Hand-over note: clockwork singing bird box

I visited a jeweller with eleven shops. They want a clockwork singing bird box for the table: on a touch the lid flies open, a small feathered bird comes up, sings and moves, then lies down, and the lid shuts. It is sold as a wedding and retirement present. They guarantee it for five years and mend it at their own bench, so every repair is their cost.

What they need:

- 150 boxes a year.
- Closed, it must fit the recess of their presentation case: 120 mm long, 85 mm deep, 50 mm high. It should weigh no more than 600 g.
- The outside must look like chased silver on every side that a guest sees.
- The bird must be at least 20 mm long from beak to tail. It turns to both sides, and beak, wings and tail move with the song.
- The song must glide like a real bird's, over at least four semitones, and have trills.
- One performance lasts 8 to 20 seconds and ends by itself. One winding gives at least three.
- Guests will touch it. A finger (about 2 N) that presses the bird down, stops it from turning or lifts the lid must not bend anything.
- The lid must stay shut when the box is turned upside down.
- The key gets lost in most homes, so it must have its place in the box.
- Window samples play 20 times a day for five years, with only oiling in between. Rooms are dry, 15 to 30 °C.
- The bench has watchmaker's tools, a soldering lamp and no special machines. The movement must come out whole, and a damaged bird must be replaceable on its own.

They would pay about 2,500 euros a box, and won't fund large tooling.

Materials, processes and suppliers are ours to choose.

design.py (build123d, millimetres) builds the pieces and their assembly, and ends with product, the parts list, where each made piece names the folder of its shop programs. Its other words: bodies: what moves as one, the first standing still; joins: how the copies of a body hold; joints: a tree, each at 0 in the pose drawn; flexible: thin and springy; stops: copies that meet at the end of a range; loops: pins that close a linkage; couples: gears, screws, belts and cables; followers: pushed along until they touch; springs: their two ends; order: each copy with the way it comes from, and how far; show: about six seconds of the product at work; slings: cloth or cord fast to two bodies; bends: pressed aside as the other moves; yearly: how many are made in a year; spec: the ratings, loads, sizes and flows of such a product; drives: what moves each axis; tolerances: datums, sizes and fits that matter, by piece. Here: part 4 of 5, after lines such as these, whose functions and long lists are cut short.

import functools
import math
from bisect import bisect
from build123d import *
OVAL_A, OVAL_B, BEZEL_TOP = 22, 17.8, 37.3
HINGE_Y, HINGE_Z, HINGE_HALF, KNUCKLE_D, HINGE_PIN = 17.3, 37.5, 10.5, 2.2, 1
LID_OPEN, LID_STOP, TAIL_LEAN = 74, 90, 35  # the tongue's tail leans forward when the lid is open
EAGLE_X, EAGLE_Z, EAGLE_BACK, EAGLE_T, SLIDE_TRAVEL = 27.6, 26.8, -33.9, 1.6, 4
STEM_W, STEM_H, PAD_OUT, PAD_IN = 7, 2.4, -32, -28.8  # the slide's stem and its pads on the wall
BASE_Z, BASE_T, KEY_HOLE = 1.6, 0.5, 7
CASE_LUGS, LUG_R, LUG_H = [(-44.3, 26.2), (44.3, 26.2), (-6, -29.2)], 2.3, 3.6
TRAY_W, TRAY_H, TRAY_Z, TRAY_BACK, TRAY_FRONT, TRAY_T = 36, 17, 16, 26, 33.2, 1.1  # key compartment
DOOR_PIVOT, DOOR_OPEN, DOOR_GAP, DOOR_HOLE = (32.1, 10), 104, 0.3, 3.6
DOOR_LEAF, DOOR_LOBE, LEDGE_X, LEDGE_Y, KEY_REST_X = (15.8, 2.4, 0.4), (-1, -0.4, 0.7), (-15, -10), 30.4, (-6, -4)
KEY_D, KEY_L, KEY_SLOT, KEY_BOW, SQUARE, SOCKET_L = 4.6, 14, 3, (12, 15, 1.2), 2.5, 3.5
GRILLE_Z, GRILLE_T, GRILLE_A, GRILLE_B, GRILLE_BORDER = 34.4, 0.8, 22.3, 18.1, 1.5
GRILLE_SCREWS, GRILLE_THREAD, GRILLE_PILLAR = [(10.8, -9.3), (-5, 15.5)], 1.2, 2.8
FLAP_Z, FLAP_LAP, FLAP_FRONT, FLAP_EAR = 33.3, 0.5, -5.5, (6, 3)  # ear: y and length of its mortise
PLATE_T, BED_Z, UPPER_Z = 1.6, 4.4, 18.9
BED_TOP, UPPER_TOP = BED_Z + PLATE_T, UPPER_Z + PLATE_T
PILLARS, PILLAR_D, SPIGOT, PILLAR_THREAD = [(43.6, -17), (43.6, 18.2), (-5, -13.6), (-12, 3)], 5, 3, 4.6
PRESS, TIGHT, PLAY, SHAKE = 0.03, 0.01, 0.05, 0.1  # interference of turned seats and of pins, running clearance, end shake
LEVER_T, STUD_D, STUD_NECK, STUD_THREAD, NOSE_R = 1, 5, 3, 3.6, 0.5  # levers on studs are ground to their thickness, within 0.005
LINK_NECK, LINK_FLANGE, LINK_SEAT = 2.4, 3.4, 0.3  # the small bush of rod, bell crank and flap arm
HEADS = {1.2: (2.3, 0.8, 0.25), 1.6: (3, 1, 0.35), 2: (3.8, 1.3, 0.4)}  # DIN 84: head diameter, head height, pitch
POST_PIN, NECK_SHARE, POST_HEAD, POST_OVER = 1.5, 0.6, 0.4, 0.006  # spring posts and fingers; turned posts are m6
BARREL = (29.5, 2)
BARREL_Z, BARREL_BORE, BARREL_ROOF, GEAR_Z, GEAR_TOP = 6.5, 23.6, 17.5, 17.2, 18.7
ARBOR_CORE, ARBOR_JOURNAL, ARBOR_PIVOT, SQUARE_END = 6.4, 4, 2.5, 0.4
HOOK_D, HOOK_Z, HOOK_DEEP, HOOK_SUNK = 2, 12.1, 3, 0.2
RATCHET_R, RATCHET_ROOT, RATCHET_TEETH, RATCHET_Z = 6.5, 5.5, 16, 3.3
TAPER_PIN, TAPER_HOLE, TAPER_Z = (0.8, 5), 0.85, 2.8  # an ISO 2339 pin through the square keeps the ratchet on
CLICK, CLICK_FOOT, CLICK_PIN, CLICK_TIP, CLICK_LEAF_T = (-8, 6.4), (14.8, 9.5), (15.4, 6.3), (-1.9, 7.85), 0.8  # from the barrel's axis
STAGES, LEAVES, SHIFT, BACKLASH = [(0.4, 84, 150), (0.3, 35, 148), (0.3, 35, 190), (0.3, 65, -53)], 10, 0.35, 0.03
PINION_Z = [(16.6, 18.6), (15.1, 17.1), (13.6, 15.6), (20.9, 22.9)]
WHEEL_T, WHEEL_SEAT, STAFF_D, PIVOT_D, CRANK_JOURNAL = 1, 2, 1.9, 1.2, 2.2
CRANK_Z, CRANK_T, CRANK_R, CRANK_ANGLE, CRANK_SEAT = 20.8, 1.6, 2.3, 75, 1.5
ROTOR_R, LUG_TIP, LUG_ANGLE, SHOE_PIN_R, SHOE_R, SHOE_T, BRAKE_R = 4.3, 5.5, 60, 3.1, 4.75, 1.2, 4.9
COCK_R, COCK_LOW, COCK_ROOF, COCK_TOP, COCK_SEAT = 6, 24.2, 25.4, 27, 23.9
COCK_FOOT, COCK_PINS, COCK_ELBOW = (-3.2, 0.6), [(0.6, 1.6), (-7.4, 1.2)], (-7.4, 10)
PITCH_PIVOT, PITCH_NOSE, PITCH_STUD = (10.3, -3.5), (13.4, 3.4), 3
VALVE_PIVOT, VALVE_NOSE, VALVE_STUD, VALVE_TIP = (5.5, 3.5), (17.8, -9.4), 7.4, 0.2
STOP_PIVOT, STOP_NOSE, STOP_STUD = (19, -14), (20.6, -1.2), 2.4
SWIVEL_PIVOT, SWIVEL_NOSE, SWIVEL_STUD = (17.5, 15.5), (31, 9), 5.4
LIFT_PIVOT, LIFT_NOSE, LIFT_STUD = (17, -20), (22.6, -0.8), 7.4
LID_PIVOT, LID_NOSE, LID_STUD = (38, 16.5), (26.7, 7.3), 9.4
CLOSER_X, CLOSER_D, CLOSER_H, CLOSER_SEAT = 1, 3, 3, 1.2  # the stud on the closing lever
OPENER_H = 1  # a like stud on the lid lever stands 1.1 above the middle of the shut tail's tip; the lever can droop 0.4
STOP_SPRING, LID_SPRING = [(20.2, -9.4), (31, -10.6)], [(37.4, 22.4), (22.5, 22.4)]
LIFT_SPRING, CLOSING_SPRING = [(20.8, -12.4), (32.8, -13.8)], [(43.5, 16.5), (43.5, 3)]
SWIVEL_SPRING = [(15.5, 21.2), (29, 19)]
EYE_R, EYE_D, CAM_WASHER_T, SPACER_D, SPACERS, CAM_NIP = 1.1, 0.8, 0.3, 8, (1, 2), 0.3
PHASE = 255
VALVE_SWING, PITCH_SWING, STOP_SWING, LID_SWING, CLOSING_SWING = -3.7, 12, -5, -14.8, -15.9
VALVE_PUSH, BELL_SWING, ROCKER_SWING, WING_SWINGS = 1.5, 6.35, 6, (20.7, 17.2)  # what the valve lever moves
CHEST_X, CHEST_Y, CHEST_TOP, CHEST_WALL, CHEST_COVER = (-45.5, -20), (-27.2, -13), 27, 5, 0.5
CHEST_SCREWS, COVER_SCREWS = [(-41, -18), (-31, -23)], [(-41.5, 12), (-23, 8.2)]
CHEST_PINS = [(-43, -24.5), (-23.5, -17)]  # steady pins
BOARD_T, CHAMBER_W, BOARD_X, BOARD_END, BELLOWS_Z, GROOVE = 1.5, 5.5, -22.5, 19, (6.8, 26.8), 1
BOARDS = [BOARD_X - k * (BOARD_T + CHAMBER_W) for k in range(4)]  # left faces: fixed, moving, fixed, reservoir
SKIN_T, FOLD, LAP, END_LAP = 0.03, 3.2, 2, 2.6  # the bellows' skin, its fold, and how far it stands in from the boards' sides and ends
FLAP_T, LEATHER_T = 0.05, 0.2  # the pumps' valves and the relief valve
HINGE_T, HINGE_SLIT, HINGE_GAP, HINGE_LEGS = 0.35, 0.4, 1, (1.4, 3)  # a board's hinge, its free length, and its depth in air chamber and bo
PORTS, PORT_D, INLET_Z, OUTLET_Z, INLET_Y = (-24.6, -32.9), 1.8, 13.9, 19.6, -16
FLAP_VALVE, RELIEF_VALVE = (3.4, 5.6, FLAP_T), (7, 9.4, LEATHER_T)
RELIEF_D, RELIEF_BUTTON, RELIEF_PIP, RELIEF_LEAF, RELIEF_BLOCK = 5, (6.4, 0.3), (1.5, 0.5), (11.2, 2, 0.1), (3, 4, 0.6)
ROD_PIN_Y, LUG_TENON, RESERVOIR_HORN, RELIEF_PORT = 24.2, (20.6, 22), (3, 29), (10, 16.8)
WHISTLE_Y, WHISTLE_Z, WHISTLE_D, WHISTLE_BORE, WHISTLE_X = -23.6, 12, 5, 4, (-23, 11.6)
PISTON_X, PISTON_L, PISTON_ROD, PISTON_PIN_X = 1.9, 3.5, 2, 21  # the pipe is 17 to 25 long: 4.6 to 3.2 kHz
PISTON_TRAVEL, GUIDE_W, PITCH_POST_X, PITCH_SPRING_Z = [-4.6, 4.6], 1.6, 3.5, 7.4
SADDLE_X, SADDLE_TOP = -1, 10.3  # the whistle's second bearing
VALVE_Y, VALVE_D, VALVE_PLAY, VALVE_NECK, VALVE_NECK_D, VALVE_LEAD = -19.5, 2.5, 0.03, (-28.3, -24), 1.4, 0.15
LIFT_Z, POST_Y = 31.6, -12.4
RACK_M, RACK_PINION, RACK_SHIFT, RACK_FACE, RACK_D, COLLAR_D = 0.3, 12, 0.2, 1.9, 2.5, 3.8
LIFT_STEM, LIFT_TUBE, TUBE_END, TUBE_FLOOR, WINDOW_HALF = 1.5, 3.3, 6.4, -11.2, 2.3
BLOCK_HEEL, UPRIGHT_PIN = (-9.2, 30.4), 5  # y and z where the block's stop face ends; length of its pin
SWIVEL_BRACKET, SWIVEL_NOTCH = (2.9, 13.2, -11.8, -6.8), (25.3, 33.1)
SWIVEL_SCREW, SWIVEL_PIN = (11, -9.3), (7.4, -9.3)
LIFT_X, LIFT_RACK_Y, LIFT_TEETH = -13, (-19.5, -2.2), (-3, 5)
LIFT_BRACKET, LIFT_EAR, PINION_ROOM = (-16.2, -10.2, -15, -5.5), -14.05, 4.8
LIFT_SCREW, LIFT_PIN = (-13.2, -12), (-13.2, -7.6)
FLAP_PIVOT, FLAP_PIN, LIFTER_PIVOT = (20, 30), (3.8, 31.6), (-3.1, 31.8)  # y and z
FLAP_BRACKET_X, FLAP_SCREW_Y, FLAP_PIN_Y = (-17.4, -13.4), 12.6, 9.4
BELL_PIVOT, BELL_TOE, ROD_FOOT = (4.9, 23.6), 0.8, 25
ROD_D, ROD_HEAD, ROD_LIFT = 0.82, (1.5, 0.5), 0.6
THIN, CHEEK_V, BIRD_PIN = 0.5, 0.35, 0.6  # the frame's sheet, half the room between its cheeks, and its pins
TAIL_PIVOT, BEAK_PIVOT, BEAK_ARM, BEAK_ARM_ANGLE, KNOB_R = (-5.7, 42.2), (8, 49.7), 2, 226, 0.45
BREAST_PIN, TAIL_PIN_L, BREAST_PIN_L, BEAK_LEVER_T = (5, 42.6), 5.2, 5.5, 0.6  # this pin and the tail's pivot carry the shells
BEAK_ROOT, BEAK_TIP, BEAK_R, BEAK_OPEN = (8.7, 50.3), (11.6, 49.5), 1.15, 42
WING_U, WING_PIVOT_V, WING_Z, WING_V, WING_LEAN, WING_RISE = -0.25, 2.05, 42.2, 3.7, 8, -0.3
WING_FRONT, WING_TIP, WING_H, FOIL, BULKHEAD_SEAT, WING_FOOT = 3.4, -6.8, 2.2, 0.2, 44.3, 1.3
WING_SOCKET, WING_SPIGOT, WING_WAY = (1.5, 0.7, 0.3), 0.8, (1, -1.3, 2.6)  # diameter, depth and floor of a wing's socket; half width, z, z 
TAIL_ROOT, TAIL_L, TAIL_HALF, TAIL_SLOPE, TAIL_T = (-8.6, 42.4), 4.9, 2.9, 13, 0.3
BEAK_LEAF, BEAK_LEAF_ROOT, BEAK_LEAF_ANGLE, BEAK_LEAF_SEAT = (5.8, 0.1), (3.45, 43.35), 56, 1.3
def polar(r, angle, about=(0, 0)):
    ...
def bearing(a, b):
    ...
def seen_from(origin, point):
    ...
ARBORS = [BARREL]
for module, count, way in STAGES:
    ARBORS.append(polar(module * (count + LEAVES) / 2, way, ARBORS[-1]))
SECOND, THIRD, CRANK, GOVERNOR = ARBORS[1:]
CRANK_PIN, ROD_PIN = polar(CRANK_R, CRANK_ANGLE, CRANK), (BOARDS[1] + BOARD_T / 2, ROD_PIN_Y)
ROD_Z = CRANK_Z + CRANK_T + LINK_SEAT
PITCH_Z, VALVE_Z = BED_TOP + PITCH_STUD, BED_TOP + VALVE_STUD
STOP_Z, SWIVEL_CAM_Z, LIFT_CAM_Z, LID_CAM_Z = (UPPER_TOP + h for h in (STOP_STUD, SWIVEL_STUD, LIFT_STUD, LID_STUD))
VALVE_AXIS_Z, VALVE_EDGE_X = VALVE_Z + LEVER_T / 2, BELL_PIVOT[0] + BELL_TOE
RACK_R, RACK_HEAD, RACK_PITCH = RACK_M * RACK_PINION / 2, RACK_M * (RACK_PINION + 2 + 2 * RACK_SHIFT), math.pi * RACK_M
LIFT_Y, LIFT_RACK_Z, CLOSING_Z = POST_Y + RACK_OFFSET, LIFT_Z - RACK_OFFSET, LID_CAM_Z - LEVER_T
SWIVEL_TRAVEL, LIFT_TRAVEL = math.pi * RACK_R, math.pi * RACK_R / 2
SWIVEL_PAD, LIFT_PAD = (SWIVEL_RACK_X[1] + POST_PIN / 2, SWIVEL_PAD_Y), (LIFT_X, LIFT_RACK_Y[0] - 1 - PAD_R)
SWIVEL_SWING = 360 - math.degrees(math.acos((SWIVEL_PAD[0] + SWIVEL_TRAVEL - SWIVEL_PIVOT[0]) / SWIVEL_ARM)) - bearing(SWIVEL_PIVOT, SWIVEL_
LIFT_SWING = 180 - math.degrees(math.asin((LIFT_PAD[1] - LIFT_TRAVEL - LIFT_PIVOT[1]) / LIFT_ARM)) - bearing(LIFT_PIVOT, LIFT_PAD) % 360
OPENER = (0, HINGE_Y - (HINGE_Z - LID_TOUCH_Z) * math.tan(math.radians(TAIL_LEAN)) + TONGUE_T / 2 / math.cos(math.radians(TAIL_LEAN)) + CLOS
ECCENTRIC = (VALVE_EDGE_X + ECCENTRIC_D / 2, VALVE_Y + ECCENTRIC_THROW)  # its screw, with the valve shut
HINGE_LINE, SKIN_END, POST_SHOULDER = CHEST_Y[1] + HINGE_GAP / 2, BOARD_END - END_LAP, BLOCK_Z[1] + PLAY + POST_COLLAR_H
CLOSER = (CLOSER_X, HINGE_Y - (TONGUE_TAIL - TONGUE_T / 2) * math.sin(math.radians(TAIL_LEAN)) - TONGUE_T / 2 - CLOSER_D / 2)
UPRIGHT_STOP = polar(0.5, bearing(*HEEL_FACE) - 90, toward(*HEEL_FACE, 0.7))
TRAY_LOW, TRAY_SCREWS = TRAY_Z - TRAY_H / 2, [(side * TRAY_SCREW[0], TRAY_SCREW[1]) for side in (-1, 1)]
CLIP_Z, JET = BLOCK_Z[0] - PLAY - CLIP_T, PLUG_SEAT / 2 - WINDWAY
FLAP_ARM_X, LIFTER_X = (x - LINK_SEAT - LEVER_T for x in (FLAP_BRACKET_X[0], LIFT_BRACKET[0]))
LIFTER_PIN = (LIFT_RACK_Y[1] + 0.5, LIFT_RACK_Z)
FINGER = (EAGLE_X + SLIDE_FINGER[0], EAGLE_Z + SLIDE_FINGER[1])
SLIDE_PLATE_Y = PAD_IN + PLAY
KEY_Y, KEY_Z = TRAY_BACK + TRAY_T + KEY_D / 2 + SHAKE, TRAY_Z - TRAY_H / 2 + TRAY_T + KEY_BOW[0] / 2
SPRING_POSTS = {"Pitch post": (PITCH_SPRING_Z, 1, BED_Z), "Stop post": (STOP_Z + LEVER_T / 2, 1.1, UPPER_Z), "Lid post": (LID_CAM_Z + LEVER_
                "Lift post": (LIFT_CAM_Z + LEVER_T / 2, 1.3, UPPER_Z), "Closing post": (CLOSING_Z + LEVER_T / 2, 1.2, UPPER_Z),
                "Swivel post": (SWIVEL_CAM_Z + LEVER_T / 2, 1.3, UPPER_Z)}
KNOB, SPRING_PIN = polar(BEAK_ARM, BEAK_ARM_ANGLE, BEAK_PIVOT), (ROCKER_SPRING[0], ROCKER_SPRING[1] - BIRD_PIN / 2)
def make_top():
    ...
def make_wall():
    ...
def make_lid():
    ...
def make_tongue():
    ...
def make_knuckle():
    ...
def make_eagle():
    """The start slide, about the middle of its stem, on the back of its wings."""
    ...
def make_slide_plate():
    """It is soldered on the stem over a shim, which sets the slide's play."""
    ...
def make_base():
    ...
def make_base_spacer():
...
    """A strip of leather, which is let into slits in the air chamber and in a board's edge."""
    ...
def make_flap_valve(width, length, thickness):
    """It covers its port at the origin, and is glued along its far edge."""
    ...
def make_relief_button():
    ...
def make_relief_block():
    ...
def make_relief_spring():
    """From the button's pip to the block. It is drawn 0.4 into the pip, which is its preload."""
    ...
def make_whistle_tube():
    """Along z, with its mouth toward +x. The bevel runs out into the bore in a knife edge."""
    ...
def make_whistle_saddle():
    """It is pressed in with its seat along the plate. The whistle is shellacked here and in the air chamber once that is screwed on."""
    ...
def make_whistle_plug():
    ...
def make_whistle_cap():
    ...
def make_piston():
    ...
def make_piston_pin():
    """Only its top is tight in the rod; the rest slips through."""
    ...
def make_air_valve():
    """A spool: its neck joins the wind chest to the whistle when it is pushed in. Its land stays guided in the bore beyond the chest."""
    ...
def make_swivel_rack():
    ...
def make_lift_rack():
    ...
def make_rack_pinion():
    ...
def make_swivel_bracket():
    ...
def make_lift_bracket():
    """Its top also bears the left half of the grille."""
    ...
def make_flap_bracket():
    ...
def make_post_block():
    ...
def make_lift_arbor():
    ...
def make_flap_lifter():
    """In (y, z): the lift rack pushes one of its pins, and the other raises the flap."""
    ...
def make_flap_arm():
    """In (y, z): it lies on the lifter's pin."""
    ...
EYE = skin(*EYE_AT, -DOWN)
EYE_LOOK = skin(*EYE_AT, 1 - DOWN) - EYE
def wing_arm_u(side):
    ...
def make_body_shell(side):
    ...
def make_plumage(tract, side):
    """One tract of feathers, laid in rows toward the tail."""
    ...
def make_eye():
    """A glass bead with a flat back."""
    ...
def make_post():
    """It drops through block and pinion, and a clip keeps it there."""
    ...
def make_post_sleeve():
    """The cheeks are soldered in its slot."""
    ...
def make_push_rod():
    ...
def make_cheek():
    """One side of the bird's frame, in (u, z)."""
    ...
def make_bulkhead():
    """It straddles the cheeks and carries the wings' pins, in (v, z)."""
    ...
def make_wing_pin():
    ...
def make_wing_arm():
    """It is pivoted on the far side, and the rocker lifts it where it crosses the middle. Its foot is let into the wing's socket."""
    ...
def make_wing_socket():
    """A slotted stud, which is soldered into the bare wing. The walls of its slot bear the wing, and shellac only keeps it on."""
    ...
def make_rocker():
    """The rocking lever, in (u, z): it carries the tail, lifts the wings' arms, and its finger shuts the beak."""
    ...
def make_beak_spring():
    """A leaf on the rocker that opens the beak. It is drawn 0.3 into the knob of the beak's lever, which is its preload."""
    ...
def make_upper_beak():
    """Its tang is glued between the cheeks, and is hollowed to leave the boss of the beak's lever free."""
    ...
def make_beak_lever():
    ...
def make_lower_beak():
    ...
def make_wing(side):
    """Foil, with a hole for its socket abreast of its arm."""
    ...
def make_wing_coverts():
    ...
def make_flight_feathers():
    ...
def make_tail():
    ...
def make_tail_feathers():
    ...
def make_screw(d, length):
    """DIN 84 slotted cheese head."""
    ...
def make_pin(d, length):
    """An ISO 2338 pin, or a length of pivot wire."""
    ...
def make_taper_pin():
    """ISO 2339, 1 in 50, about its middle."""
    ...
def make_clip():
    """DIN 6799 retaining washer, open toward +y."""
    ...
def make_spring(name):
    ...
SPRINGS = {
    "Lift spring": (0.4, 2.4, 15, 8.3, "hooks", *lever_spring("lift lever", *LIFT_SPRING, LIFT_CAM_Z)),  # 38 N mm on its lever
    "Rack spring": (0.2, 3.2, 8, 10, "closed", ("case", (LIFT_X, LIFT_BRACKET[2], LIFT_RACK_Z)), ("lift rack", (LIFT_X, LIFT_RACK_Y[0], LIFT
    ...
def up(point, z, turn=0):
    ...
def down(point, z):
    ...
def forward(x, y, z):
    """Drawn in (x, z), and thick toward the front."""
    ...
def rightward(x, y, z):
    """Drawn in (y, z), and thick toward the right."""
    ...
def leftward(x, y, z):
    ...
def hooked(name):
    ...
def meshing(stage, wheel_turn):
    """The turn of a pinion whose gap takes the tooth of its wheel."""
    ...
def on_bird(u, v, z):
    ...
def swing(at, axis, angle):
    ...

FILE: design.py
def lifted(side):
    """A wing as the rocker holds it."""
    return swing(on_bird(0, -side * WING_PIVOT_V, WING_Z), (side, 0, 0), WING_SWINGS[side < 0])


def on_arm(side):
    """The end of a wing's arm; the wing's tip leans in toward the tail."""
    return lifted(side) * Pos(on_bird(wing_arm_u(side), side * WING_V, WING_Z + WING_RISE)) * Rot(0, 0, side * WING_LEAN) * Rot(-side * 90, 0, 0)


def on_wing(side, out):
    """A layer of the wing, which lies on its socket."""
    return on_arm(side) * Pos(WING_U - wing_arm_u(side), 0, WING_SOCKET[2] + out)


def on_fold(x, side=0):
    """A rib's place on the fold that leaves the board at x: on the upper (1) or lower (-1) side of a chamber, or on its end."""
    across, out = CHAMBER_W / 2 - x, Vector(0, 0, side) if side else Vector(0, 1, 0)
    slope = Vector(across, 0, 0) + out * (-FOLD if side else FOLD)
    face = slope.cross(out).cross(slope)
    start = in_chamber(x, (CHEST_Y[1] + SKIN_END) / 2 if side else SKIN_END, side * SKIN_HALF)
    return Plane(start, slope.cross(face), face).offset(SKIN_T / 2).location


WHEEL_TURNS = [0, STAGES[1][2], STAGES[2][2], CRANK_ANGLE]
STUD_TOP, LINK_TOP = LEVER_T + PLAY, LINK_SEAT + LEVER_T + SHAKE
SKINS = [Pos(BOARDS[1] + BOARD_T, 0, 0), Pos(BOARDS[1], 0, sum(BELLOWS_Z)) * Rot(0, 180, 0), Pos(BOARDS[3] + BOARD_T, 0, 0)]  # the two pumps and the reservoir
FLAP_FOOT_X = sum(FLAP_BRACKET_X) / 2
BELL_Y = SWIVEL_BRACKET[2]

if __name__ == "__main__":
    lid_hinge = Pos(0, HINGE_Y, HINGE_Z) * Rot(-LID_OPEN, 0, 0)
    whistle = lambda x: Plane((x, WHISTLE_Y, WHISTLE_Z), x_dir=(0, 0, 1), z_dir=(1, 0, 0)).location
    rotor = up(GOVERNOR, PINION_Z[3][1], LUG_ANGLE)
    bird = Pos(0, POST_Y, 0)
    tipped = swing(on_bird(TAIL_PIVOT[0], 0, TAIL_PIVOT[1]), (0, -1, 0), ROCKER_SWING)
    gaping = swing(on_bird(BEAK_PIVOT[0], 0, BEAK_PIVOT[1]), (0, 1, 0), BEAK_OPEN)
    tail = tipped * Pos(on_bird(TAIL_ROOT[0], 0, TAIL_ROOT[1])) * Rot(0, TAIL_SLOPE, 0)
    relief = leftward(BOARDS[3], *RELIEF_PORT)
    knuckle, spacer, pillar, link_bush, cam_spacer = make_knuckle(), make_base_spacer(), make_pillar(), make_link_bush(), make_cam_spacer(SPACERS[0])
    train_wheel, shoe, tall_stud, flap_valve = make_train_wheel(), make_governor_shoe(), make_lever_stud(VALVE_STUD), make_flap_valve(*FLAP_VALVE)
    bellows_skin, skin_hinge, shoe_pin = make_bellows_skin(), make_skin_hinge(), make_shoe_pin()
    side_rib, end_rib, valve_lever = make_side_rib(), make_end_rib(), up(VALVE_PIVOT, VALVE_Z, VALVE_SWING)
    eccentric = valve_lever * up(seen_from(VALVE_PIVOT, ECCENTRIC), 0)
    cheek, eye, wing_pin, wing_arm, wing_socket = make_cheek(), make_eye(), make_wing_pin(), make_wing_arm(), make_wing_socket()
    rack_pinion, coverts, flight_feathers = make_rack_pinion(), make_wing_coverts(), make_flight_feathers()
    assembly = Compound(children=[
        Location() * make_wall(),  # Wall-1
        Location() * make_top(),  # Top-1
        rightward(-HINGE_HALF, HINGE_Y, HINGE_Z) * knuckle,  # Knuckle-1
        leftward(HINGE_HALF, HINGE_Y, HINGE_Z) * knuckle,  # Knuckle-2
        rightward(-10, HINGE_Y, HINGE_Z) * make_pin(HINGE_PIN, 20),  # Hinge pin-1
        lid_hinge * make_tongue(),  # Tongue-1
        lid_hinge * Pos(0, -HINGE_Y, BEZEL_TOP + PLAY - HINGE_Z) * make_lid(),  # Lid-1
        Pos(EAGLE_X, EAGLE_BACK, EAGLE_Z) * make_eagle(),  # Eagle-1
        forward(EAGLE_X, SLIDE_PLATE_Y + LEVER_T, EAGLE_Z) * make_slide_plate(),  # Slide plate-1
        forward(FINGER[0], SLIDE_PLATE_Y + 6, FINGER[1]) * make_pin(POST_PIN, 6),  # Finger pin-1
        hooked("Slide spring") * make_spring("Slide spring"),  # Slide spring-1
        Location() * make_key_compartment(),  # Key compartment-1
        *[down(p, TRAY_LOW) * make_screw(1.6, 4) for p in TRAY_SCREWS],  # Compartment screw
        Location() * make_door(),  # Door-1
        forward(LEDGE_X[0], LEDGE_Y + DOOR_LEAF[2], DOOR_PIVOT[1]) * make_door_spring(),  # Door spring-1
        rightward(-TRAY_W / 2, *DOOR_PIVOT) * make_pin(1, 4),  # Door pin-1
        leftward(TRAY_W / 2, *DOOR_PIVOT) * make_pin(1, 4),  # Door pin-2
        Pos(-KEY_L, KEY_Y, KEY_Z) * Rot(0, 90, 0) * make_key_pipe(),  # Key pipe-1
        forward(-KEY_SLOT, KEY_Y + KEY_BOW[2] / 2, KEY_Z) * Rot(0, 0, -90) * make_key_bow(),  # Key bow-1
        Pos(0, 0, BASE_Z) * make_base(),  # Base-1
        *[up(p, BASE_Z + BASE_T) * spacer for p in CASE_LUGS],  # Base spacer
        *[down(p, BASE_Z) * make_screw(2, 8) for p in CASE_LUGS],  # Case screw
        Pos(0, 0, GRILLE_Z) * make_grille(),  # Grille-1
        *[up(p, GRILLE_Z + GRILLE_T) * make_screw(GRILLE_THREAD, 2) for p in GRILLE_SCREWS],  # Grille screw
        up(GRILLE_SCREWS[1], COCK_TOP) * make_grille_pillar(),  # Grille pillar-1
        Pos(0, 0, BED_Z) * make_bedplate(),  # Bedplate-1
        Pos(0, 0, UPPER_Z) * make_upper_plate(),  # Upper plate-1
        *[up(p, BED_TOP) * pillar for p in PILLARS],  # Pillar
        *[up(p, UPPER_TOP) * make_screw(2, 4) for p in PILLARS],  # Pillar screw
        *[down(p, BED_Z) * make_screw(2, 4) for p in PILLARS],  # Bedplate screw
        up(BARREL, 0) * make_barrel(),  # Barrel-1
        up(BARREL, BARREL_Z) * make_barrel_cover(),  # Barrel cover-1
        up(BARREL, 0) * make_barrel_arbor(),  # Barrel arbor-1
        up(BARREL, 0) * make_mainspring(),  # Mainspring-1
        forward(BARREL[0], BARREL[1] - ARBOR_CORE / 2, HOOK_Z) * make_arbor_hook(),  # Arbor hook-1
        rightward(BARREL[0] - BARREL_BORE / 2, BARREL[1], HOOK_Z) * make_barrel_hook(),  # Barrel hook-1
        up(BARREL, RATCHET_Z) * make_ratchet(),  # Ratchet-1
        forward(*BARREL, TAPER_Z) * make_taper_pin(),  # Ratchet pin-1
        up(beside_barrel(CLICK), RATCHET_Z + PLAY) * make_click(),  # Click-1
        up(beside_barrel(CLICK), 0) * make_click_pin(),  # Click pin-1
        up(beside_barrel(CLICK_FOOT), BED_Z - CLICK_LEAF_T) * make_click_spring(),  # Click spring-1
        down(beside_barrel(CLICK_FOOT), BED_Z - CLICK_LEAF_T) * make_screw(1.6, 2.5),  # Click screw-1
        up(beside_barrel(CLICK_PIN), BED_Z - PLATE_T) * make_pin(1, 4),  # Steady pin-1
        up(SECOND, 0, meshing(0, WHEEL_TURNS[0])) * make_pinion(0),  # Second pinion-1
        up(SECOND, PINION_Z[0][0] - WHEEL_T, WHEEL_TURNS[1]) * train_wheel,  # Train wheel-1
        up(THIRD, 0, meshing(1, WHEEL_TURNS[1])) * make_pinion(1),  # Third pinion-1
        up(THIRD, PINION_Z[1][0] - WHEEL_T, WHEEL_TURNS[2]) * train_wheel,  # Train wheel-2
        up(CRANK, 0, meshing(2, WHEEL_TURNS[2])) * make_pinion(2),  # Crank pinion-1
        up(CRANK, CRANK_Z, WHEEL_TURNS[3]) * make_crank_wheel(),  # Crank wheel-1
        up(GOVERNOR, 0, meshing(3, WHEEL_TURNS[3])) * make_pinion(3),  # Governor pinion-1
        rotor * make_governor_rotor(),  # Governor rotor-1
        *[rotor * Rot(0, 0, a) * Pos(0, SHOE_PIN_R, 0) * shoe_pin for a in (0, 180)],  # Shoe pin
        *[rotor * Rot(0, 0, a) * Pos(0, SHOE_PIN_R, LEVER_T + PLAY) * shoe for a in (0, 180)],  # Governor shoe
        Location() * make_governor_bracket(),  # Governor bracket-1
        up(COCK_FOOT, COCK_SEAT) * make_screw(1.6, 5),  # Governor screw-1
        *[up(p, UPPER_Z) * make_pin(1, 4) for p in COCK_PINS],  # Governor pin
        up(BARREL, PITCH_Z) * make_pitch_cam(),  # Pitch cam-1

        up(BARREL, VALVE_Z) * make_valve_cam(),  # Valve cam-1
        up(BARREL, STOP_Z) * make_stop_cam(),  # Stop cam-1
        up(BARREL, SWIVEL_CAM_Z) * make_swivel_cam(),  # Swivel cam-1
        up(BARREL, LIFT_CAM_Z) * make_lift_cam(),  # Lift cam-1
        up(BARREL, LID_CAM_Z) * make_lid_cam(),  # Lid cam-1
        up(BARREL, STOP_Z + LEVER_T) * make_cam_spacer(SPACERS[1]),  # Long spacer-1
        *[up(BARREL, z + LEVER_T) * cam_spacer for z in (SWIVEL_CAM_Z, LIFT_CAM_Z)],  # Cam spacer
        up(BARREL, LID_CAM_Z + LEVER_T) * make_cam_washer(),  # Cam washer-1
        up(BARREL, LID_CAM_Z + LEVER_T + CAM_WASHER_T) * make_screw(1.6, 3),  # Cam screw-1
        up(PITCH_PIVOT, BED_TOP) * make_lever_stud(PITCH_STUD),  # Pitch stud-1
        up(PITCH_PIVOT, PITCH_Z) * make_pitch_lever(),  # Pitch lever-1
        up(PITCH_PIVOT, PITCH_Z + STUD_TOP) * make_screw(2, 3),  # Lever screw-1
        up((PITCH_POST_X, WHISTLE_Y), 0) * make_spring_post("Pitch post"),  # Pitch post-1
        hooked("Pitch spring") * make_spring("Pitch spring"),  # Pitch spring-1
        up(VALVE_PIVOT, BED_TOP) * tall_stud,  # Tall stud-1
        valve_lever * make_valve_lever(),  # Valve lever-1
        eccentric * Pos(0, 0, LEVER_T) * make_valve_eccentric(),  # Valve eccentric-1
        eccentric * Rot(180, 0, 0) * make_screw(1.6, 2.5),  # Eccentric screw-1
        up(VALVE_PIVOT, VALVE_Z + STUD_TOP) * make_screw(2, 3),  # Lever screw-2
        up(STOP_PIVOT, UPPER_TOP) * make_lever_stud(STOP_STUD),  # Stop stud-1
        up(STOP_PIVOT, STOP_Z) * make_stop_lever(),  # Stop lever-1
        up(STOP_PIVOT, STOP_Z + STUD_TOP) * make_screw(2, 3),  # Lever screw-3
        up(STOP_SPRING[1], 0) * make_spring_post("Stop post"),  # Stop post-1
        hooked("Stop spring") * make_spring("Stop spring"),  # Stop spring-1
        up(SWIVEL_PIVOT, UPPER_TOP) * make_lever_stud(SWIVEL_STUD),  # Swivel stud-1
        up(SWIVEL_PIVOT, SWIVEL_CAM_Z) * make_swivel_lever(),  # Swivel lever-1
        up(SWIVEL_PAD, SWIVEL_CAM_Z) * make_pin(POST_PIN, 6),  # Swivel finger-1
        up(SWIVEL_PIVOT, SWIVEL_CAM_Z + STUD_TOP) * make_screw(2, 3),  # Lever screw-4
        up(SWIVEL_SPRING[1], 0) * make_spring_post("Swivel post"),  # Swivel post-1
        hooked("Swivel lever spring") * make_spring("Swivel lever spring"),  # Swivel lever spring-1
        up(LIFT_PIVOT, UPPER_TOP) * tall_stud,  # Tall stud-2
        up(LIFT_PIVOT, LIFT_CAM_Z) * make_lift_lever(),  # Lift lever-1
        up(LIFT_PIVOT, LIFT_CAM_Z + STUD_TOP) * make_screw(2, 3),  # Lever screw-5
        up(LIFT_SPRING[1], 0) * make_spring_post("Lift post"),  # Lift post-1
        hooked("Lift spring") * make_spring("Lift spring"),  # Lift spring-1
        up(LID_PIVOT, UPPER_TOP) * make_lever_stud(LID_STUD - LEVER_T, 2),  # Lid stud-1
        up(LID_PIVOT, LID_CAM_Z) * make_lid_lever(),  # Lid lever-1
        up(OPENER, LID_CAM_Z + LEVER_T) * make_tail_stud(OPENER_H),  # Opening stud-1
        up(LID_PIVOT, CLOSING_Z) * make_closing_lever(),  # Closing lever-1
        up(CLOSER, LID_CAM_Z) * make_tail_stud(CLOSER_H),  # Closing stud-1
        up(CLOSING_SPRING[1], 0) * make_spring_post("Closing post"),  # Closing post-1
        hooked("Closing spring") * make_spring("Closing spring"),  # Closing spring-1
        up(LID_PIVOT, LID_CAM_Z + STUD_TOP) * make_screw(2, 3),  # Lever screw-6
        up(LID_SPRING[1], 0) * make_spring_post("Lid post"),  # Lid post-1
        hooked("Lid spring") * make_spring("Lid spring"),  # Lid spring-1
        Location() * make_air_chamber(),  # Air chamber-1
        *[down(p, BED_Z) * make_screw(2, 4) for p in CHEST_SCREWS],  # Chamber screw
        *[up(p, BED_Z) * make_pin(1, 4) for p in CHEST_PINS],  # Chamber pin
        forward(0, CHEST_Y[0], 0) * make_chamber_cover(),  # Chamber cover-1
        *[forward(x, CHEST_Y[0] - CHEST_COVER, z) * make_screw(1.6, 3) for x, z in COVER_SCREWS],  # Cover screw
        *[forward(x, CHEST_Y[1] + FLAP_T, INLET_Z) * flap_valve for x in PORTS],  # Inlet valve
        *[forward(x, CHEST_Y[1] - CHEST_WALL, OUTLET_Z) * flap_valve for x in PORTS],  # Outlet valve
        rightward(BOARDS[0], 0, 0) * make_fixed_board(True),  # End board-1
        rightward(BOARDS[1], 0, 0) * make_moving_board(),  # Moving board-1
        rightward(BOARDS[2], 0, 0) * make_fixed_board(),  # Middle board-1
        rightward(BOARDS[3], 0, 0) * make_reservoir_board(),  # Reservoir board-1
        *[rightward(x + (BOARD_T - HINGE_T) / 2, 0, 0) * skin_hinge for x in BOARDS[1::2]],  # Skin hinge
        *[place * bellows_skin for place in SKINS],  # Bellows skin
        *[place * on_fold(x, side) * side_rib for place in SKINS for x in SKIN_FACES for side in (1, -1)],  # Side rib
        *[place * on_fold(x) * end_rib for place in SKINS for x in SKIN_FACES],  # End rib
        relief * make_flap_valve(*RELIEF_VALVE),  # Relief valve-1
        relief * Pos(0, 0, LEATHER_T) * make_relief_button(),  # Relief button-1
        relief * Pos(RELIEF_LEAF[0], 0, 0) * make_relief_block(),  # Relief block-1
        relief * Pos(0, 0, RELIEF_BLOCK[2]) * make_relief_spring(),  # Relief spring-1
        hooked("Reservoir spring") * make_spring("Reservoir spring"),  # Reservoir spring-1
        up(ROD_PIN, CRANK_Z) * make_board_lug(),  # Board lug-1
        *[up(p, CRANK_Z + CRANK_T) * link_bush for p in (CRANK_PIN, ROD_PIN)],  # Rod bush
        *[up(p, CRANK_Z + CRANK_T + LINK_TOP) * make_screw(1.6, 3) for p in (CRANK_PIN, ROD_PIN)],  # Rod screw
        up(CRANK_PIN, ROD_Z, bearing(CRANK_PIN, ROD_PIN)) * make_bellows_rod(),  # Bellows rod-1
        whistle(WHISTLE_X[0]) * make_whistle_tube(),  # Whistle tube-1
        up((SADDLE_X, WHISTLE_Y), 0) * make_whistle_saddle(),  # Whistle saddle-1
        whistle(WHISTLE_X[0]) * make_whistle_plug(),  # Whistle plug-1
        whistle(WHISTLE_X[1]) * make_whistle_cap(),  # Whistle cap-1
        whistle(PISTON_X) * make_piston(),  # Piston-1
        up((PISTON_PIN_X, WHISTLE_Y), 0) * make_piston_pin(),  # Piston pin-1
        rightward(-VALVE_PUSH, VALVE_Y, VALVE_AXIS_Z) * make_air_valve(),  # Air valve-1
        hooked("Valve spring") * make_spring("Valve spring"),  # Valve spring-1
        Location() * make_swivel_bracket(),  # Swivel bracket-1
        Location() * make_lift_bracket(),  # Lift bracket-1
        Location() * make_flap_bracket(),  # Flap bracket-1
        *[down(p, UPPER_Z) * make_screw(2, 4) for p in (SWIVEL_SCREW, LIFT_SCREW, (FLAP_FOOT_X, FLAP_SCREW_Y))],  # Bracket screw
        *[up(p, UPPER_Z) * make_pin(1, 4) for p in (SWIVEL_PIN, LIFT_PIN, (FLAP_FOOT_X, FLAP_PIN_Y))],  # Bracket pin
        Plane((0, LIFT_Y, LIFT_Z), x_dir=(0, -1, 0), z_dir=(1, 0, 0)).location * make_swivel_rack(),  # Swivel rack-1
        hooked("Swivel spring") * make_spring("Swivel spring"),  # Swivel spring-1
        Plane((LIFT_X, LIFT_Y, LIFT_RACK_Z), x_dir=(0, 0, 1), z_dir=(0, 1, 0)).location * make_lift_rack(),  # Lift rack-1
        hooked("Rack spring") * make_spring("Rack spring"),  # Rack spring-1
        rightward(0, LIFT_Y, LIFT_Z) * make_lift_arbor(),  # Lift arbor-1
        rightward(LIFT_X - RACK_FACE / 2, LIFT_Y, LIFT_Z) * Rot(0, 0, 180 / RACK_PINION) * rack_pinion,  # Lift pinion-1
        Location() * make_post_block(),  # Post block-1
        leftward(TUBE_END - 0.5, *UPRIGHT_STOP) * make_pin(1, UPRIGHT_PIN),  # Upright pin-1
        rightward(LIFTER_X, *LIFTER_PIVOT) * make_flap_lifter(),  # Flap lifter-1
        leftward(LIFTER_X + LEVER_T, *FLAP_PIN) * make_pin(1, 4),  # Flap pin-1
        rightward(LIFTER_X, *LIFTER_PIN) * make_pin(1, 5),  # Lifter pin-1
        leftward(LIFT_BRACKET[0], *LIFTER_PIVOT) * link_bush,  # Lifter bush-1
        leftward(LIFT_BRACKET[0] - LINK_TOP, *LIFTER_PIVOT) * make_screw(1.6, 4),  # Lifter screw-1
        Pos(0, 0, FLAP_Z) * make_flap(),  # Flap-1
        rightward(FLAP_ARM_X, *FLAP_PIVOT) * make_flap_arm(),  # Flap arm-1
        leftward(FLAP_BRACKET_X[0], *FLAP_PIVOT) * link_bush,  # Flap bush-1
        leftward(FLAP_BRACKET_X[0] - LINK_TOP, *FLAP_PIVOT) * make_screw(1.6, 4),  # Flap screw-1
        forward(BELL_PIVOT[0], BELL_Y, BELL_PIVOT[1]) * link_bush,  # Bell crank bush-1
        forward(BELL_PIVOT[0], BELL_Y - LINK_SEAT, BELL_PIVOT[1]) * Rot(0, 0, -BELL_SWING) * make_bell_crank(),  # Bell crank-1
        forward(BELL_PIVOT[0], BELL_Y - LINK_TOP, BELL_PIVOT[1]) * make_screw(1.6, 4),  # Bell crank screw-1
        bird * make_post(),  # Post-1
        bird * make_post_sleeve(),  # Post sleeve-1
        up((0, POST_Y), LIFT_Z - RACK_FACE / 2, 180 / RACK_PINION) * rack_pinion,  # Swivel pinion-1
        up((0, POST_Y), CLIP_Z) * make_clip(),  # Post clip-1
        bird * Pos(0, 0, ROD_LIFT) * make_push_rod(),  # Push rod-1
        *[forward(*on_bird(0, v, 0)) * cheek for v in (CHEEK_V + THIN, -CHEEK_V)],  # Cheek
        *[forward(*on_bird(u, 1, z)) * make_pin(BIRD_PIN, 2) for u, z in (BEAK_PIVOT, SPRING_PIN)],  # Bird pin
        forward(*on_bird(TAIL_PIVOT[0], TAIL_PIN_L / 2, TAIL_PIVOT[1])) * make_pin(BIRD_PIN, TAIL_PIN_L),  # Tail pin-1
        forward(*on_bird(BREAST_PIN[0], BREAST_PIN_L / 2, BREAST_PIN[1])) * make_pin(BIRD_PIN, BREAST_PIN_L),  # Breast pin-1
        rightward(*on_bird(WING_U - THIN / 2, 0, 0)) * make_bulkhead(),  # Bulkhead-1
        tipped * forward(*on_bird(TAIL_PIVOT[0], THIN / 2, TAIL_PIVOT[1])) * make_rocker(),  # Rocker-1
        tipped * Pos(on_bird(BEAK_LEAF_ROOT[0], 0, BEAK_LEAF_ROOT[1])) * Rot(0, -BEAK_LEAF_ANGLE, 0) * Rot(180, 0, 0) * make_beak_spring(),  # Beak spring-1
        hooked("Rocker spring") * make_spring("Rocker spring"),  # Rocker spring-1
        tail * Pos(0, 0, -TAIL_T / 2) * make_tail(),  # Tail-1
        tail * Pos(0, 0, TAIL_T / 2) * make_tail_feathers(),  # Tail feathers-1
        bird * make_upper_beak(),  # Upper beak-1
        gaping * forward(*on_bird(BEAK_PIVOT[0], BEAK_LEVER_T / 2, BEAK_PIVOT[1])) * make_beak_lever(),  # Beak lever-1
        gaping * bird * make_lower_beak(),  # Lower beak-1
        lifted(1) * rightward(*on_bird(wing_arm_u(1) - THIN / 2, -WING_PIVOT_V, WING_Z)) * wing_arm,  # Wing arm-1
        lifted(-1) * leftward(*on_bird(wing_arm_u(-1) + THIN / 2, WING_PIVOT_V, WING_Z)) * wing_arm,  # Wing arm-2
        rightward(*on_bird(WING_U - THIN / 2, -WING_PIVOT_V, WING_Z)) * wing_pin,  # Wing pin-1
        leftward(*on_bird(WING_U + THIN / 2, WING_PIVOT_V, WING_Z)) * wing_pin,  # Wing pin-2
        *[on_arm(side) * wing_socket for side in (1, -1)],  # Wing socket
        on_wing(1, 0) * make_wing(1),  # Left wing-1
        on_wing(-1, 0) * make_wing(-1),  # Right wing-1
        *[on_wing(side, FOIL) * coverts for side in (1, -1)],  # Wing coverts
        *[on_wing(side, FOIL) * flight_feathers for side in (1, -1)],  # Flight feathers
        bird * make_body_shell(1),  # Left shell-1
        bird * make_body_shell(-1),  # Right shell-1
        bird * make_plumage(0, 1),  # Left back feathers-1
        bird * make_plumage(0, -1),  # Right back feathers-1
        bird * make_plumage(1, 1),  # Left mantle feathers-1
        bird * make_plumage(1, -1),  # Right mantle feathers-1
        bird * make_plumage(2, 1),  # Left breast feathers-1
        bird * make_plumage(2, -1),  # Right breast feathers-1
        bird * make_plumage(3, 1),  # Left throat feathers-1
        bird * make_plumage(3, -1),  # Right throat feathers-1
        bird * make_plumage(4, 1),  # Left head feathers-1
        bird * make_plumage(4, -1),  # Right head feathers-1
        *[Plane(on_bird(EYE.X, side * EYE.Y, EYE.Z), z_dir=(EYE_LOOK.X, side * EYE_LOOK.Y, EYE_LOOK.Z)).location * eye for side in (1, -1)],  # Eye
    ])


# ================================================================ product
X, Y, Z = [1, 0, 0], [0, 1, 0], [0, 0, 1]
LEFT, FORE, DOWNWARD = [-1, 0, 0], [0, -1, 0], [0, 0, -1]
TRACT_COLOURS = {"back": "#0b7a45", "mantle": "#9a8a12", "breast": "#7d1420", "throat": "#10b08c", "head": "#1e3416"}
SIDES = ("Left", "Right")
BOARD_PAIRS = [("End board", "Moving board"), ("Moving board", "Middle board"), ("Middle board", "Reservoir board")]
UPPER_POSTS = ("Stop post", "Lift post", "Lid post", "Closing post", "Swivel post")
PLUMAGE = [f"{side} {tract} feathers" for side in SIDES for tract in TRACT_COLOURS]


def copies(*names):
    """Names of copies: "Pin" is Pin-1, and ("Pin", 2) is Pin-1 and Pin-2."""
    found = []
    for name in names:
        found += [f"{name[0]}-{k + 1}" for k in range(name[1])] if isinstance(name, tuple) else [name if name[-1].isdigit() else f"{name}-1"]
    return found


def made(material, finish, *names, folder=None, **more):
    return {name: {"folder": folder or name.lower().replace(" ", "_"), "material": material, "finish": finish, **more} for name in names}


def screws(d, length, *names, locked=False):
    thread = {"male": True, "d": d, "pitch": HEADS[d][2], "from": [0, 0, 0], "to": [0, 0, -length]}
    sold_as = f"slotted cheese head screw DIN 84 M{d}x{length}" + ", set with thread lock" * locked
    return {name: {"bought": sold_as, "material": "steel", "finish": "steel", "threads": [thread]} for name in names}


def pins(d, length, *names):
    return {name: {"bought": f"ISO2338 {d}x{length}"} for name in names}


def feathers(colour, *names):
    return {name: {"bought": f"natural feathers, trimmed for the {name.lower().removesuffix(' feathers')}", "material": "feather",
                   "finish": f"{colour} paint", "grams": 0.01} for name in names}


def joined(how, base, *names):
    return [[name, copies(base)[0], how] for name in copies(*names)]


def hinge(name, on, at, axis, reach=None, **more):
    return {"name": name, "type": "hinge", "on": on, "moves": name, "at": list(at), "axis": axis, **({"range": reach} if reach else {}), **more}


def slide(name, on, at, axis, reach, **more):
    return {**hinge(name, on, at, axis, reach, **more), "type": "slide"}


def follower(joint, way, *names):
    return {"joint": joint, "between": copies(*names), "toward": way}


def geared(follows, drive, ratio, *names):
    return {"follows": follows, "drive": drive, "ratio": ratio, "between": copies(*names)}


def put(way, travel, *names):
    return {"put": [name for one in names for name in ([one] if one[0] == "@" else copies(one))], "from": way, "travel": travel}


def led(path, *names):
    return {"put": put(Z, 0, *names)["put"], "path": path}


def first(name):
    return {"put": put(Z, 0, name)["put"]}


def in_place(how, *names):
    return {"put": copies(*names), "in_place": how}


def group(name, *steps):
    return {"group": name, "steps": list(steps)}


def one_by_one(way, travel, *names):
    return [put(way, travel, name) for name in copies(*names)]


def threaded_arm(side):
    """A wing's arm goes level through the cheeks, eye first, and is then tipped down to its pin."""
    angle = WING_SWINGS[side < 0]
    at = on_bird(0, side * (1 / math.tan(math.radians(angle)) - WING_PIVOT_V), WING_Z + 1)
    return {**put([0, side, 0], 9, f"Wing arm-{1 + (side < 0)}"), "turn": {"at": list(at), "axis": [side, 0, 0], "angle": -angle}}


def threaded_rocker():
    """The rocker goes between the cheeks from the back, finger first, and is swung up under the bulkhead."""
    return {**put(LEFT, 10, "@rocker"), "turn": {"at": list(on_bird(-3, 0, 49)), "axis": Y, "angle": 60}}


def ribs(chamber):
    """The ribs of a chamber, as (upper, lower, end), each from its moving board to its fixed one."""
    sides = [[f"Side rib-{4 * chamber + k}" for k in pair] for pair in ((1, 3), (2, 4))]
    return *sides[::-1 if chamber == 1 else 1], [f"End rib-{2 * chamber + k}" for k in (1, 2)]


def shoe_pivot(turn):
    return (*polar(SHOE_PIN_R, LUG_ANGLE + 90 + turn, GOVERNOR), PINION_Z[3][1] + LEVER_T + SHOE_T / 2)


TO_REST, SHOE_SWING = 360 - PHASE, math.degrees((BRAKE_R - SHOE_R) / SHOE_PIN_R)
GAPE = polar(1, bearing(BEAK_ROOT, BEAK_TIP) - BEAK_OPEN)

product = {
    "name": "Singing bird box",
    "yearly": 150,
    "pieces": {
        **made("brass CC754S", "silver", "Wall", "Top", "Tongue", "Eagle", "Key compartment", "Door"),
        **made("nickel silver", "silver", "Lid", "Knuckle", "Grille", "Flap", "Base"),
        **made("brass C260", "brass", "Bedplate", "Upper plate", "Slide plate", "Key bow", "Train wheel", "Crank wheel", "Governor rotor",
               "Pitch cam", "Valve cam", "Stop cam", "Swivel cam", "Lift cam", "Lid cam", "Cam washer", "Chamber cover", "Relief block",
               "Board lug", "Flap arm", "Cheek", "Bulkhead", "Tail", "Left shell", "Right shell"),
        **made("aluminium 5052-H32", "aluminium", "End board", "Moving board", "Middle board", "Reservoir board"),
        **made("brass C260", "#16301c paint", "Left wing", "Right wing"),
        **made("brass C360", "brass", "Base spacer", "Grille pillar", "Pillar", "Barrel", "Barrel cover", "Relief button", "Governor bracket",
               "Pitch stud", "Tall stud", "Stop stud", "Swivel stud", "Lid stud", "Air chamber", "Whistle tube", "Whistle plug", "Whistle cap",
               "Swivel bracket", "Lift bracket", "Flap bracket", "Post block", "Post", "Post sleeve", "Wing pin", "Wing socket", "Cam spacer",
               "Long spacer", "Whistle saddle"),
        **made("brass C360", "brass", "Rod bush", "Flap bush", "Lifter bush", "Bell crank bush", folder="link_bush"),
        **made("brass C360", "brass", "Lift pinion", "Swivel pinion", folder="rack_pinion"),
        **made("steel C45", "steel", "Barrel arbor", "Second pinion", "Third pinion", "Crank pinion", "Governor pinion", "Air valve", "Swivel rack", "Lift rack",
               "Lift arbor", "Push rod", "Ratchet", "Bellows rod", "Bell crank", "Flap lifter",
               "Rocker", "Beak lever", "Wing arm", "Governor shoe", "Shoe pin", "Click pin", "Key pipe",
               "Piston", "Piston pin", "Arbor hook", "Barrel hook", "Closing lever", "Closing stud", "Opening stud", "Valve eccentric", *SPRING_POSTS),
        **made("case-hardening steel 16MnCr5", "steel", "Click", "Pitch lever", "Valve lever", "Stop lever", "Swivel lever", "Lift lever", "Lid lever"),
        **made("spring steel", "steel", *SPRINGS),
        **made("spring steel", "steel", "Click spring", "Door spring", flexible=True),
        **made("phosphor bronze", "bronze", "Relief spring", "Beak spring", flexible=True),
        **made("leather", "leather", "Inlet valve", "Outlet valve", folder="flap_valve"),
        **made("leather", "leather", "Bellows skin", "Skin hinge", "Relief valve"),
        **made("card", "card", "Side rib", "End rib", flexible=True),
        **made("resin", "#cfd0cc plastic", "Upper beak", "Lower beak"),
        "Mainspring": {"bought": "hole-end clock mainspring 10 x 0.25 x 760", "material": "spring steel", "finish": "blackened steel", "flexible": True},
        "Eye": {"bought": "glass eye 1.3", "material": "glass", "finish": "#e0301e plastic"},
        "Post clip": {"bought": "DIN6799 1.5"},
        "Ratchet pin": {"bought": "taper pin ISO 2339 {} x {}".format(*TAPER_PIN), "material": "steel", "finish": "steel"},
        **{name: piece for tract, colour in TRACT_COLOURS.items() for name, piece in feathers(colour, *(f"{side} {tract} feathers" for side in SIDES)).items()},
        **feathers("#a3202c", "Wing coverts"), **feathers("#11805a", "Flight feathers"), **feathers("#b9801e", "Tail feathers"),
        **screws(GRILLE_THREAD, 2, "Grille screw"), **screws(1.6, 2.5, "Click screw", "Eccentric screw"), **screws(1.6, 3, "Cover screw"),
        **screws(1.6, 3, "Cam screw", "Rod screw", locked=True), **screws(1.6, 4, "Flap screw", "Lifter screw", "Bell crank screw", "Compartment screw"),
        **screws(1.6, 5, "Governor screw"), **screws(2, 3, "Lever screw"),
        **screws(2, 4, "Pillar screw", "Bedplate screw", "Chamber screw", "Bracket screw"), **screws(2, 8, "Case screw"),
        **pins(BIRD_PIN, 2, "Bird pin"), **pins(1, 4, "Door pin", "Steady pin", "Governor pin", "Bracket pin", "Chamber pin", "Flap pin"),
        **pins(1, 5, "Lifter pin"), **pins(1, UPRIGHT_PIN, "Upright pin"), **pins(POST_PIN, 6, "Finger pin", "Swivel finger"),
        **{name: {"bought": f"ground pivot wire {d} x {length}", "material": "steel", "finish": "steel"}
           for name, d, length in (("Hinge pin", HINGE_PIN, 20), ("Tail pin", BIRD_PIN, TAIL_PIN_L), ("Breast pin", BIRD_PIN, BREAST_PIN_L))},
    },

    "bodies": {
        "case": copies("Wall"),
        "lid": copies("Lid", "Tongue"),
        "slide": copies("Eagle", "Slide plate", "Finger pin"),
        "door": copies("Door", ("Door pin", 2)),
        "winding": copies("Barrel arbor", "Arbor hook", "Ratchet", "Ratchet pin"),
        "click": copies("Click"),
        "barrel": copies("Barrel", "Barrel cover", "Pitch cam", "Valve cam", "Stop cam", "Swivel cam", "Lift cam", "Lid cam",
                         "Barrel hook", "Long spacer", ("Cam spacer", 2), "Cam washer", "Cam screw"),
        "second wheel": copies("Second pinion", "Train wheel-1"),
        "third wheel": copies("Third pinion", "Train wheel-2"),
        "crank": copies("Crank pinion", "Crank wheel", "Rod bush-1", "Rod screw-1"),
        "governor": copies("Governor pinion", "Governor rotor", ("Shoe pin", 2)),
        "first shoe": copies("Governor shoe-1"),
        "second shoe": copies("Governor shoe-2"),
        "bellows rod": copies("Bellows rod"),
        "bellows": copies("Moving board", "Board lug", "Rod bush-2", "Rod screw-2"),
        "reservoir": copies("Reservoir board", "Relief valve", "Relief button", "Relief block", "Relief spring"),
        **{f"{name} lever": copies(f"{name.title()} lever") for name in ("pitch", "stop", "lift")},
        "valve lever": copies("Valve lever", "Valve eccentric", "Eccentric screw"),
        "lid lever": copies("Lid lever", "Opening stud"),
        "closing lever": copies("Closing lever", "Closing stud"),
        "swivel lever": copies("Swivel lever", "Swivel finger"),
        "piston": copies("Piston", "Piston pin"),
        "air valve": copies("Air valve"),
        "bell crank": copies("Bell crank"),
        "swivel rack": copies("Swivel rack"),
        "lift rack": copies("Lift rack"),
        "lift": copies("Post block", "Lift arbor", "Lift pinion", "Swivel spring"),
        "flap lifter": copies("Flap lifter", "Flap pin", "Lifter pin"),
        "flap": copies("Flap", "Flap arm"),
        "bird": copies("Post", "Post sleeve", "Swivel pinion", "Post clip", ("Cheek", 2), ("Bird pin", 2), "Tail pin", "Breast pin", "Bulkhead", ("Wing pin", 2), "Upper beak",
                       "Left shell", "Right shell", *PLUMAGE, ("Eye", 2), "Rocker spring"),
        "push rod": copies("Push rod"),
        "rocker": copies("Rocker", "Beak spring", "Tail", "Tail feathers"),
        "beak": copies("Beak lever", "Lower beak"),
        "left wing": copies("Wing arm-1", "Wing socket-1", "Left wing", "Wing coverts-1", "Flight feathers-1"),
        "right wing": copies("Wing arm-2", "Wing socket-2", "Right wing", "Wing coverts-2", "Flight feathers-2"),
    },
    "joins": [
        *joined("solder", "Wall", "Top"), *joined("solder", "Top", ("Knuckle", 2)),
        *joined("glue", "Knuckle", "Hinge pin"),
        *joined("solder", "Lid", "Tongue"), *joined("solder", "Eagle", "Slide plate"), *joined("press", "Slide plate", "Finger pin"),
        *joined("press", "Door", ("Door pin", 2)), *joined("solder", "Key compartment", "Door spring"),
        *joined("solder", "Key pipe", "Key bow"), *joined("rests", "Key compartment", "Key pipe", "Key bow"),
        *joined("press", "Bedplate", "Steady pin-1", "Pitch post", "Click pin", "Pitch stud", "Tall stud-1", ("Chamber pin", 2), "Whistle saddle"),
        *joined("press", "Upper plate", ("Governor pin", 2), ("Bracket pin", 3), *UPPER_POSTS, "Stop stud", "Swivel stud", "Tall stud-2", "Lid stud"),
        *joined("press", "Governor bracket", "Grille pillar"), *joined("press", "Swivel bracket", "Upright pin"),
        *joined("press", "Barrel arbor", "Arbor hook"), *joined("press", "Barrel", "Barrel cover", "Barrel hook"), *joined("solder", "Barrel", "Pitch cam", "Valve cam"),
        *joined("press", "Barrel arbor", "Ratchet pin"), *joined("press", "Second pinion", "Train wheel-1"), *joined("press", "Third pinion", "Train wheel-2"),
        *joined("press", "Crank pinion", "Crank wheel"), *joined("press", "Governor rotor", "Governor pinion", ("Shoe pin", 2)),
        *joined("glue", "Air chamber", "Whistle tube", "End board", "Middle board", ("Inlet valve", 2), ("Outlet valve", 2), ("Skin hinge", 2), ("Bellows skin", 3)),
        *joined("glue", "Air chamber", "Chamber cover"), *joined("glue", "Whistle saddle", "Whistle tube"),  # shellac
        *(join for k, boards in enumerate(BOARD_PAIRS, 1) for board in boards for join in joined("glue", board, f"Bellows skin-{k}")),
        *(join for k in range(3) for pair in ribs(k) for join in joined("glue", f"Bellows skin-{k + 1}", *pair)),
        *joined("glue", "Moving board", "Skin hinge-1"), *joined("glue", "Reservoir board", "Skin hinge-2"),
        *joined("glue", "Reservoir board", "Relief valve", "Relief block"), *joined("glue", "Relief valve", "Relief button"),
        *joined("glue", "Relief block", "Relief spring"), *joined("glue", "Moving board", "Board lug"),
        *joined("solder", "Whistle tube", "Whistle plug"), *joined("press", "Whistle tube", "Whistle cap"), *joined("press", "Piston", "Piston pin"),
        *joined("solder", "Lift arbor", "Post block"),
        *joined("press", "Swivel lever", "Swivel finger"), *joined("press", "Closing lever", "Closing stud"), *joined("press", "Lid lever", "Opening stud"),
        *joined("press", "Flap lifter", "Flap pin", "Lifter pin"), *joined("solder", "Flap", "Flap arm"),
        *joined("solder", "Post sleeve", ("Cheek", 2)), *joined("solder", "Bulkhead", ("Cheek", 2)), *joined("press", "Post", "Post sleeve"),
        *joined("press", "Bulkhead", ("Wing pin", 2)), *joined("press", "Cheek", ("Bird pin", 2), "Tail pin", "Breast pin"),
        # The shells sit on two cross pins, and shellac holds them there and to each other; warmed, they come off
        *(join for side in SIDES for join in joined("glue", f"{side} shell", "Tail pin", "Breast pin")), *joined("glue", "Left shell", "Right shell"),
        *joined("glue", "Cheek", "Upper beak"), *joined("glue", "Beak lever", "Lower beak"),
        *joined("solder", "Rocker", "Tail", "Beak spring"), *joined("glue", "Tail", "Tail feathers"),
        *(join for k, side in enumerate(SIDES, 1) for join in (
            *joined("glue", f"{side} shell", *(name for name in PLUMAGE if name.startswith(side)), f"Eye-{k}"), *joined("glue", f"Wing arm-{k}", f"Wing socket-{k}"),
            *joined("solder", f"{side} wing", f"Wing socket-{k}"), *joined("glue", f"{side} wing", f"Wing coverts-{k}", f"Flight feathers-{k}"))),
    ],
    # The five leather valves lift and seat by bending, and have no joints
    "joints": [
        hinge("barrel", "case", (*BARREL, UPPER_Z), DOWNWARD),
        hinge("winding", "case", (*BARREL, BED_TOP), DOWNWARD, holds_by=copies("Click", "Ratchet")),
        hinge("click", "case", (*beside_barrel(CLICK), RATCHET_Z), Z, [0, 10]),
        *(hinge(name, "case", (*at, UPPER_Z), DOWNWARD) for name, at in zip(("second wheel", "third wheel", "crank", "governor"), ARBORS[1:])),
        hinge("first shoe", "governor", shoe_pivot(0), DOWNWARD, [0, SHOE_SWING], holds_by="load"),
        hinge("second shoe", "governor", shoe_pivot(180), DOWNWARD, [0, SHOE_SWING], holds_by="load"),
        hinge("bellows", "case", (ROD_PIN[0], HINGE_LINE, HOOK_Z), Z, [-4, 4], flexes="Skin hinge-1"),
        hinge("bellows rod", "bellows", (*ROD_PIN, ROD_Z), Z),
        hinge("reservoir", "case", (BOARDS[3] + BOARD_T / 2, HINGE_LINE, HOOK_Z), Z, [-3, 3], flexes="Skin hinge-2", holds_by="load"),
        hinge("pitch lever", "case", (*PITCH_PIVOT, PITCH_Z), Z, [-PITCH_SWING - 1, PITCH_SWING + 1]),
        slide("piston", "case", (PISTON_X, WHISTLE_Y, WHISTLE_Z), X, PISTON_TRAVEL),
        hinge("valve lever", "case", (*VALVE_PIVOT, VALVE_Z), Z, [-0.3, 0.3 - VALVE_SWING]),
        slide("air valve", "case", (CHEST_X[1], VALVE_Y, VALVE_AXIS_Z), X, [-0.2, VALVE_PUSH + 0.2]),
        hinge("bell crank", "case", (BELL_PIVOT[0], BELL_Y, BELL_PIVOT[1]), Y, [-BELL_SWING - 0.5, 0.5]),
        hinge("stop lever", "case", (*STOP_PIVOT, STOP_Z), Z, [STOP_SWING - 0.5, 0.5]),
        slide("slide", "case", (EAGLE_X, PAD_OUT, EAGLE_Z), X, [0, SLIDE_TRAVEL]),
        hinge("lid lever", "case", (*LID_PIVOT, LID_CAM_Z), Z, [LID_SWING - 0.5, 0.5]),
        hinge("lid", "case", (0, HINGE_Y, HINGE_Z), LEFT, [-LID_OPEN, LID_STOP - LID_OPEN]),
        hinge("closing lever", "case", (*LID_PIVOT, CLOSING_Z), Z, [CLOSING_SWING, 3.5]),
        hinge("lift lever", "case", (*LIFT_PIVOT, LIFT_CAM_Z), Z, [0, LIFT_SWING + 0.3]),
        slide("lift rack", "case", (LIFT_X, LIFT_Y, LIFT_RACK_Z), FORE, [0, LIFT_TRAVEL]),
        hinge("lift", "case", (0, LIFT_Y, LIFT_Z), LEFT, [0, 90]),
        hinge("flap lifter", "case", (LIFTER_X, *LIFTER_PIVOT), LEFT, [-0.5, 52]),
        hinge("flap", "case", (FLAP_ARM_X, *FLAP_PIVOT), X, [-0.2, 16.5]),
        hinge("swivel lever", "case", (*SWIVEL_PIVOT, SWIVEL_CAM_Z), Z, [-0.3, SWIVEL_SWING + 0.3]),
        slide("swivel rack", "lift", (SWIVEL_BRACKET[0], LIFT_Y, LIFT_Z), X, [0, SWIVEL_TRAVEL]),
        hinge("bird", "lift", (0, POST_Y, LIFT_Z), DOWNWARD, [0, 180]),
        slide("push rod", "bird", (0, POST_Y, LIFT_Z), Z, [-ROD_LIFT, 0]),
        hinge("rocker", "bird", on_bird(TAIL_PIVOT[0], 0, TAIL_PIVOT[1]), FORE, [-ROCKER_SWING, 0]),
        hinge("beak", "bird", on_bird(BEAK_PIVOT[0], 0, BEAK_PIVOT[1]), Y, [-BEAK_OPEN, 1]),
        hinge("left wing", "bird", on_bird(wing_arm_u(1), -WING_PIVOT_V, WING_Z), X, [-WING_SWINGS[0], 0.3]),
        hinge("right wing", "bird", on_bird(wing_arm_u(-1), WING_PIVOT_V, WING_Z), LEFT, [-WING_SWINGS[1], 0.3]),
        hinge("door", "case", (0, *DOOR_PIVOT), LEFT, [0, DOOR_OPEN], holds_by=copies("Door spring", "Door")),
    ],
    "stops": [
        {"joint": "slide", "at": 0, "between": copies("Eagle", "Wall")},
        {"joint": "slide", "at": SLIDE_TRAVEL, "between": copies("Eagle", "Wall")},
        {"joint": "lid", "at": LID_STOP - LID_OPEN, "between": copies("Tongue", "Top")},
        {"joint": "lift", "at": 0, "between": copies("Post block", "Upright pin")},
        {"joint": "door", "at": 0, "between": copies("Door", "Key compartment")},
        {"joint": "door", "at": DOOR_OPEN, "between": copies("Door", "Key compartment")},
    ],
    "couples": [
        geared("second wheel", "barrel", -STAGES[0][1] / LEAVES, "Second pinion", "Barrel"),
        geared("third wheel", "second wheel", -STAGES[1][1] / LEAVES, "Third pinion", "Train wheel-1"),
        geared("crank", "third wheel", -STAGES[2][1] / LEAVES, "Crank pinion", "Train wheel-2"),
        geared("governor", "crank", -STAGES[3][1] / LEAVES, "Governor pinion", "Crank wheel"),
        geared("lift", "lift rack", math.degrees(1 / RACK_R), "Lift pinion", "Lift rack"),
        geared("bird", "swivel rack", math.degrees(1 / RACK_R), "Swivel pinion", "Swivel rack"),
    ],
    "followers": [
        follower("click", -1, "Click", "Ratchet"),
        follower("pitch lever", -1, "Pitch lever", "Pitch cam"),
        follower("valve lever", 1, "Valve lever", "Valve cam"),
        follower("air valve", 1, "Air valve", "Valve eccentric"),
        follower("bell crank", -1, "Bell crank", "Valve lever"),
        follower("stop lever", -1, "Stop lever", "Stop cam", "Finger pin"),
        follower("lid lever", 1, "Lid lever", "Lid cam"),
        follower("lid", -1, "Tongue", "Opening stud", "Lid lever"),  # its weight and the closing lever bring it down
        follower("closing lever", -1, "Closing stud", "Tongue"),
        follower("lift lever", -1, "Lift lever", "Lift cam"),
        follower("lift rack", 1, "Lift rack", "Lift lever"),
        follower("swivel lever", -1, "Swivel lever", "Swivel cam"),
        follower("swivel rack", 1, "Swivel rack", "Swivel finger"),
        follower("push rod", -1, "Push rod", "Bell crank"),
        follower("rocker", -1, "Rocker", "Push rod"),
        follower("beak", 1, "Beak lever", "Rocker"),
        follower("left wing", -1, "Wing arm-1", "Rocker"),
        follower("right wing", -1, "Wing arm-2", "Rocker"),
        follower("piston", -1, "Piston pin", "Pitch lever"),
        follower("flap lifter", 1, "Lifter pin", "Lift rack"),
        follower("flap", 1, "Flap arm", "Flap pin"),
    ],
    "loops": [{"between": ["bellows rod", "crank"], "at": [*CRANK_PIN, ROD_Z], "axis": Z}],
    "slings": [[f"Bellows skin-{k}", "case", body] for k, body in enumerate(("bellows", "bellows", "reservoir"), 1)],
    "bends": [copies("Door spring", "Door"), copies("Click spring", "Click"), copies("Relief spring", "Relief button"), copies("Beak spring", "Beak lever"),
              *(copies(rib, board) for k, board in enumerate(("Moving board", "Moving board", "Reservoir board")) for rib, _ in ribs(k))],
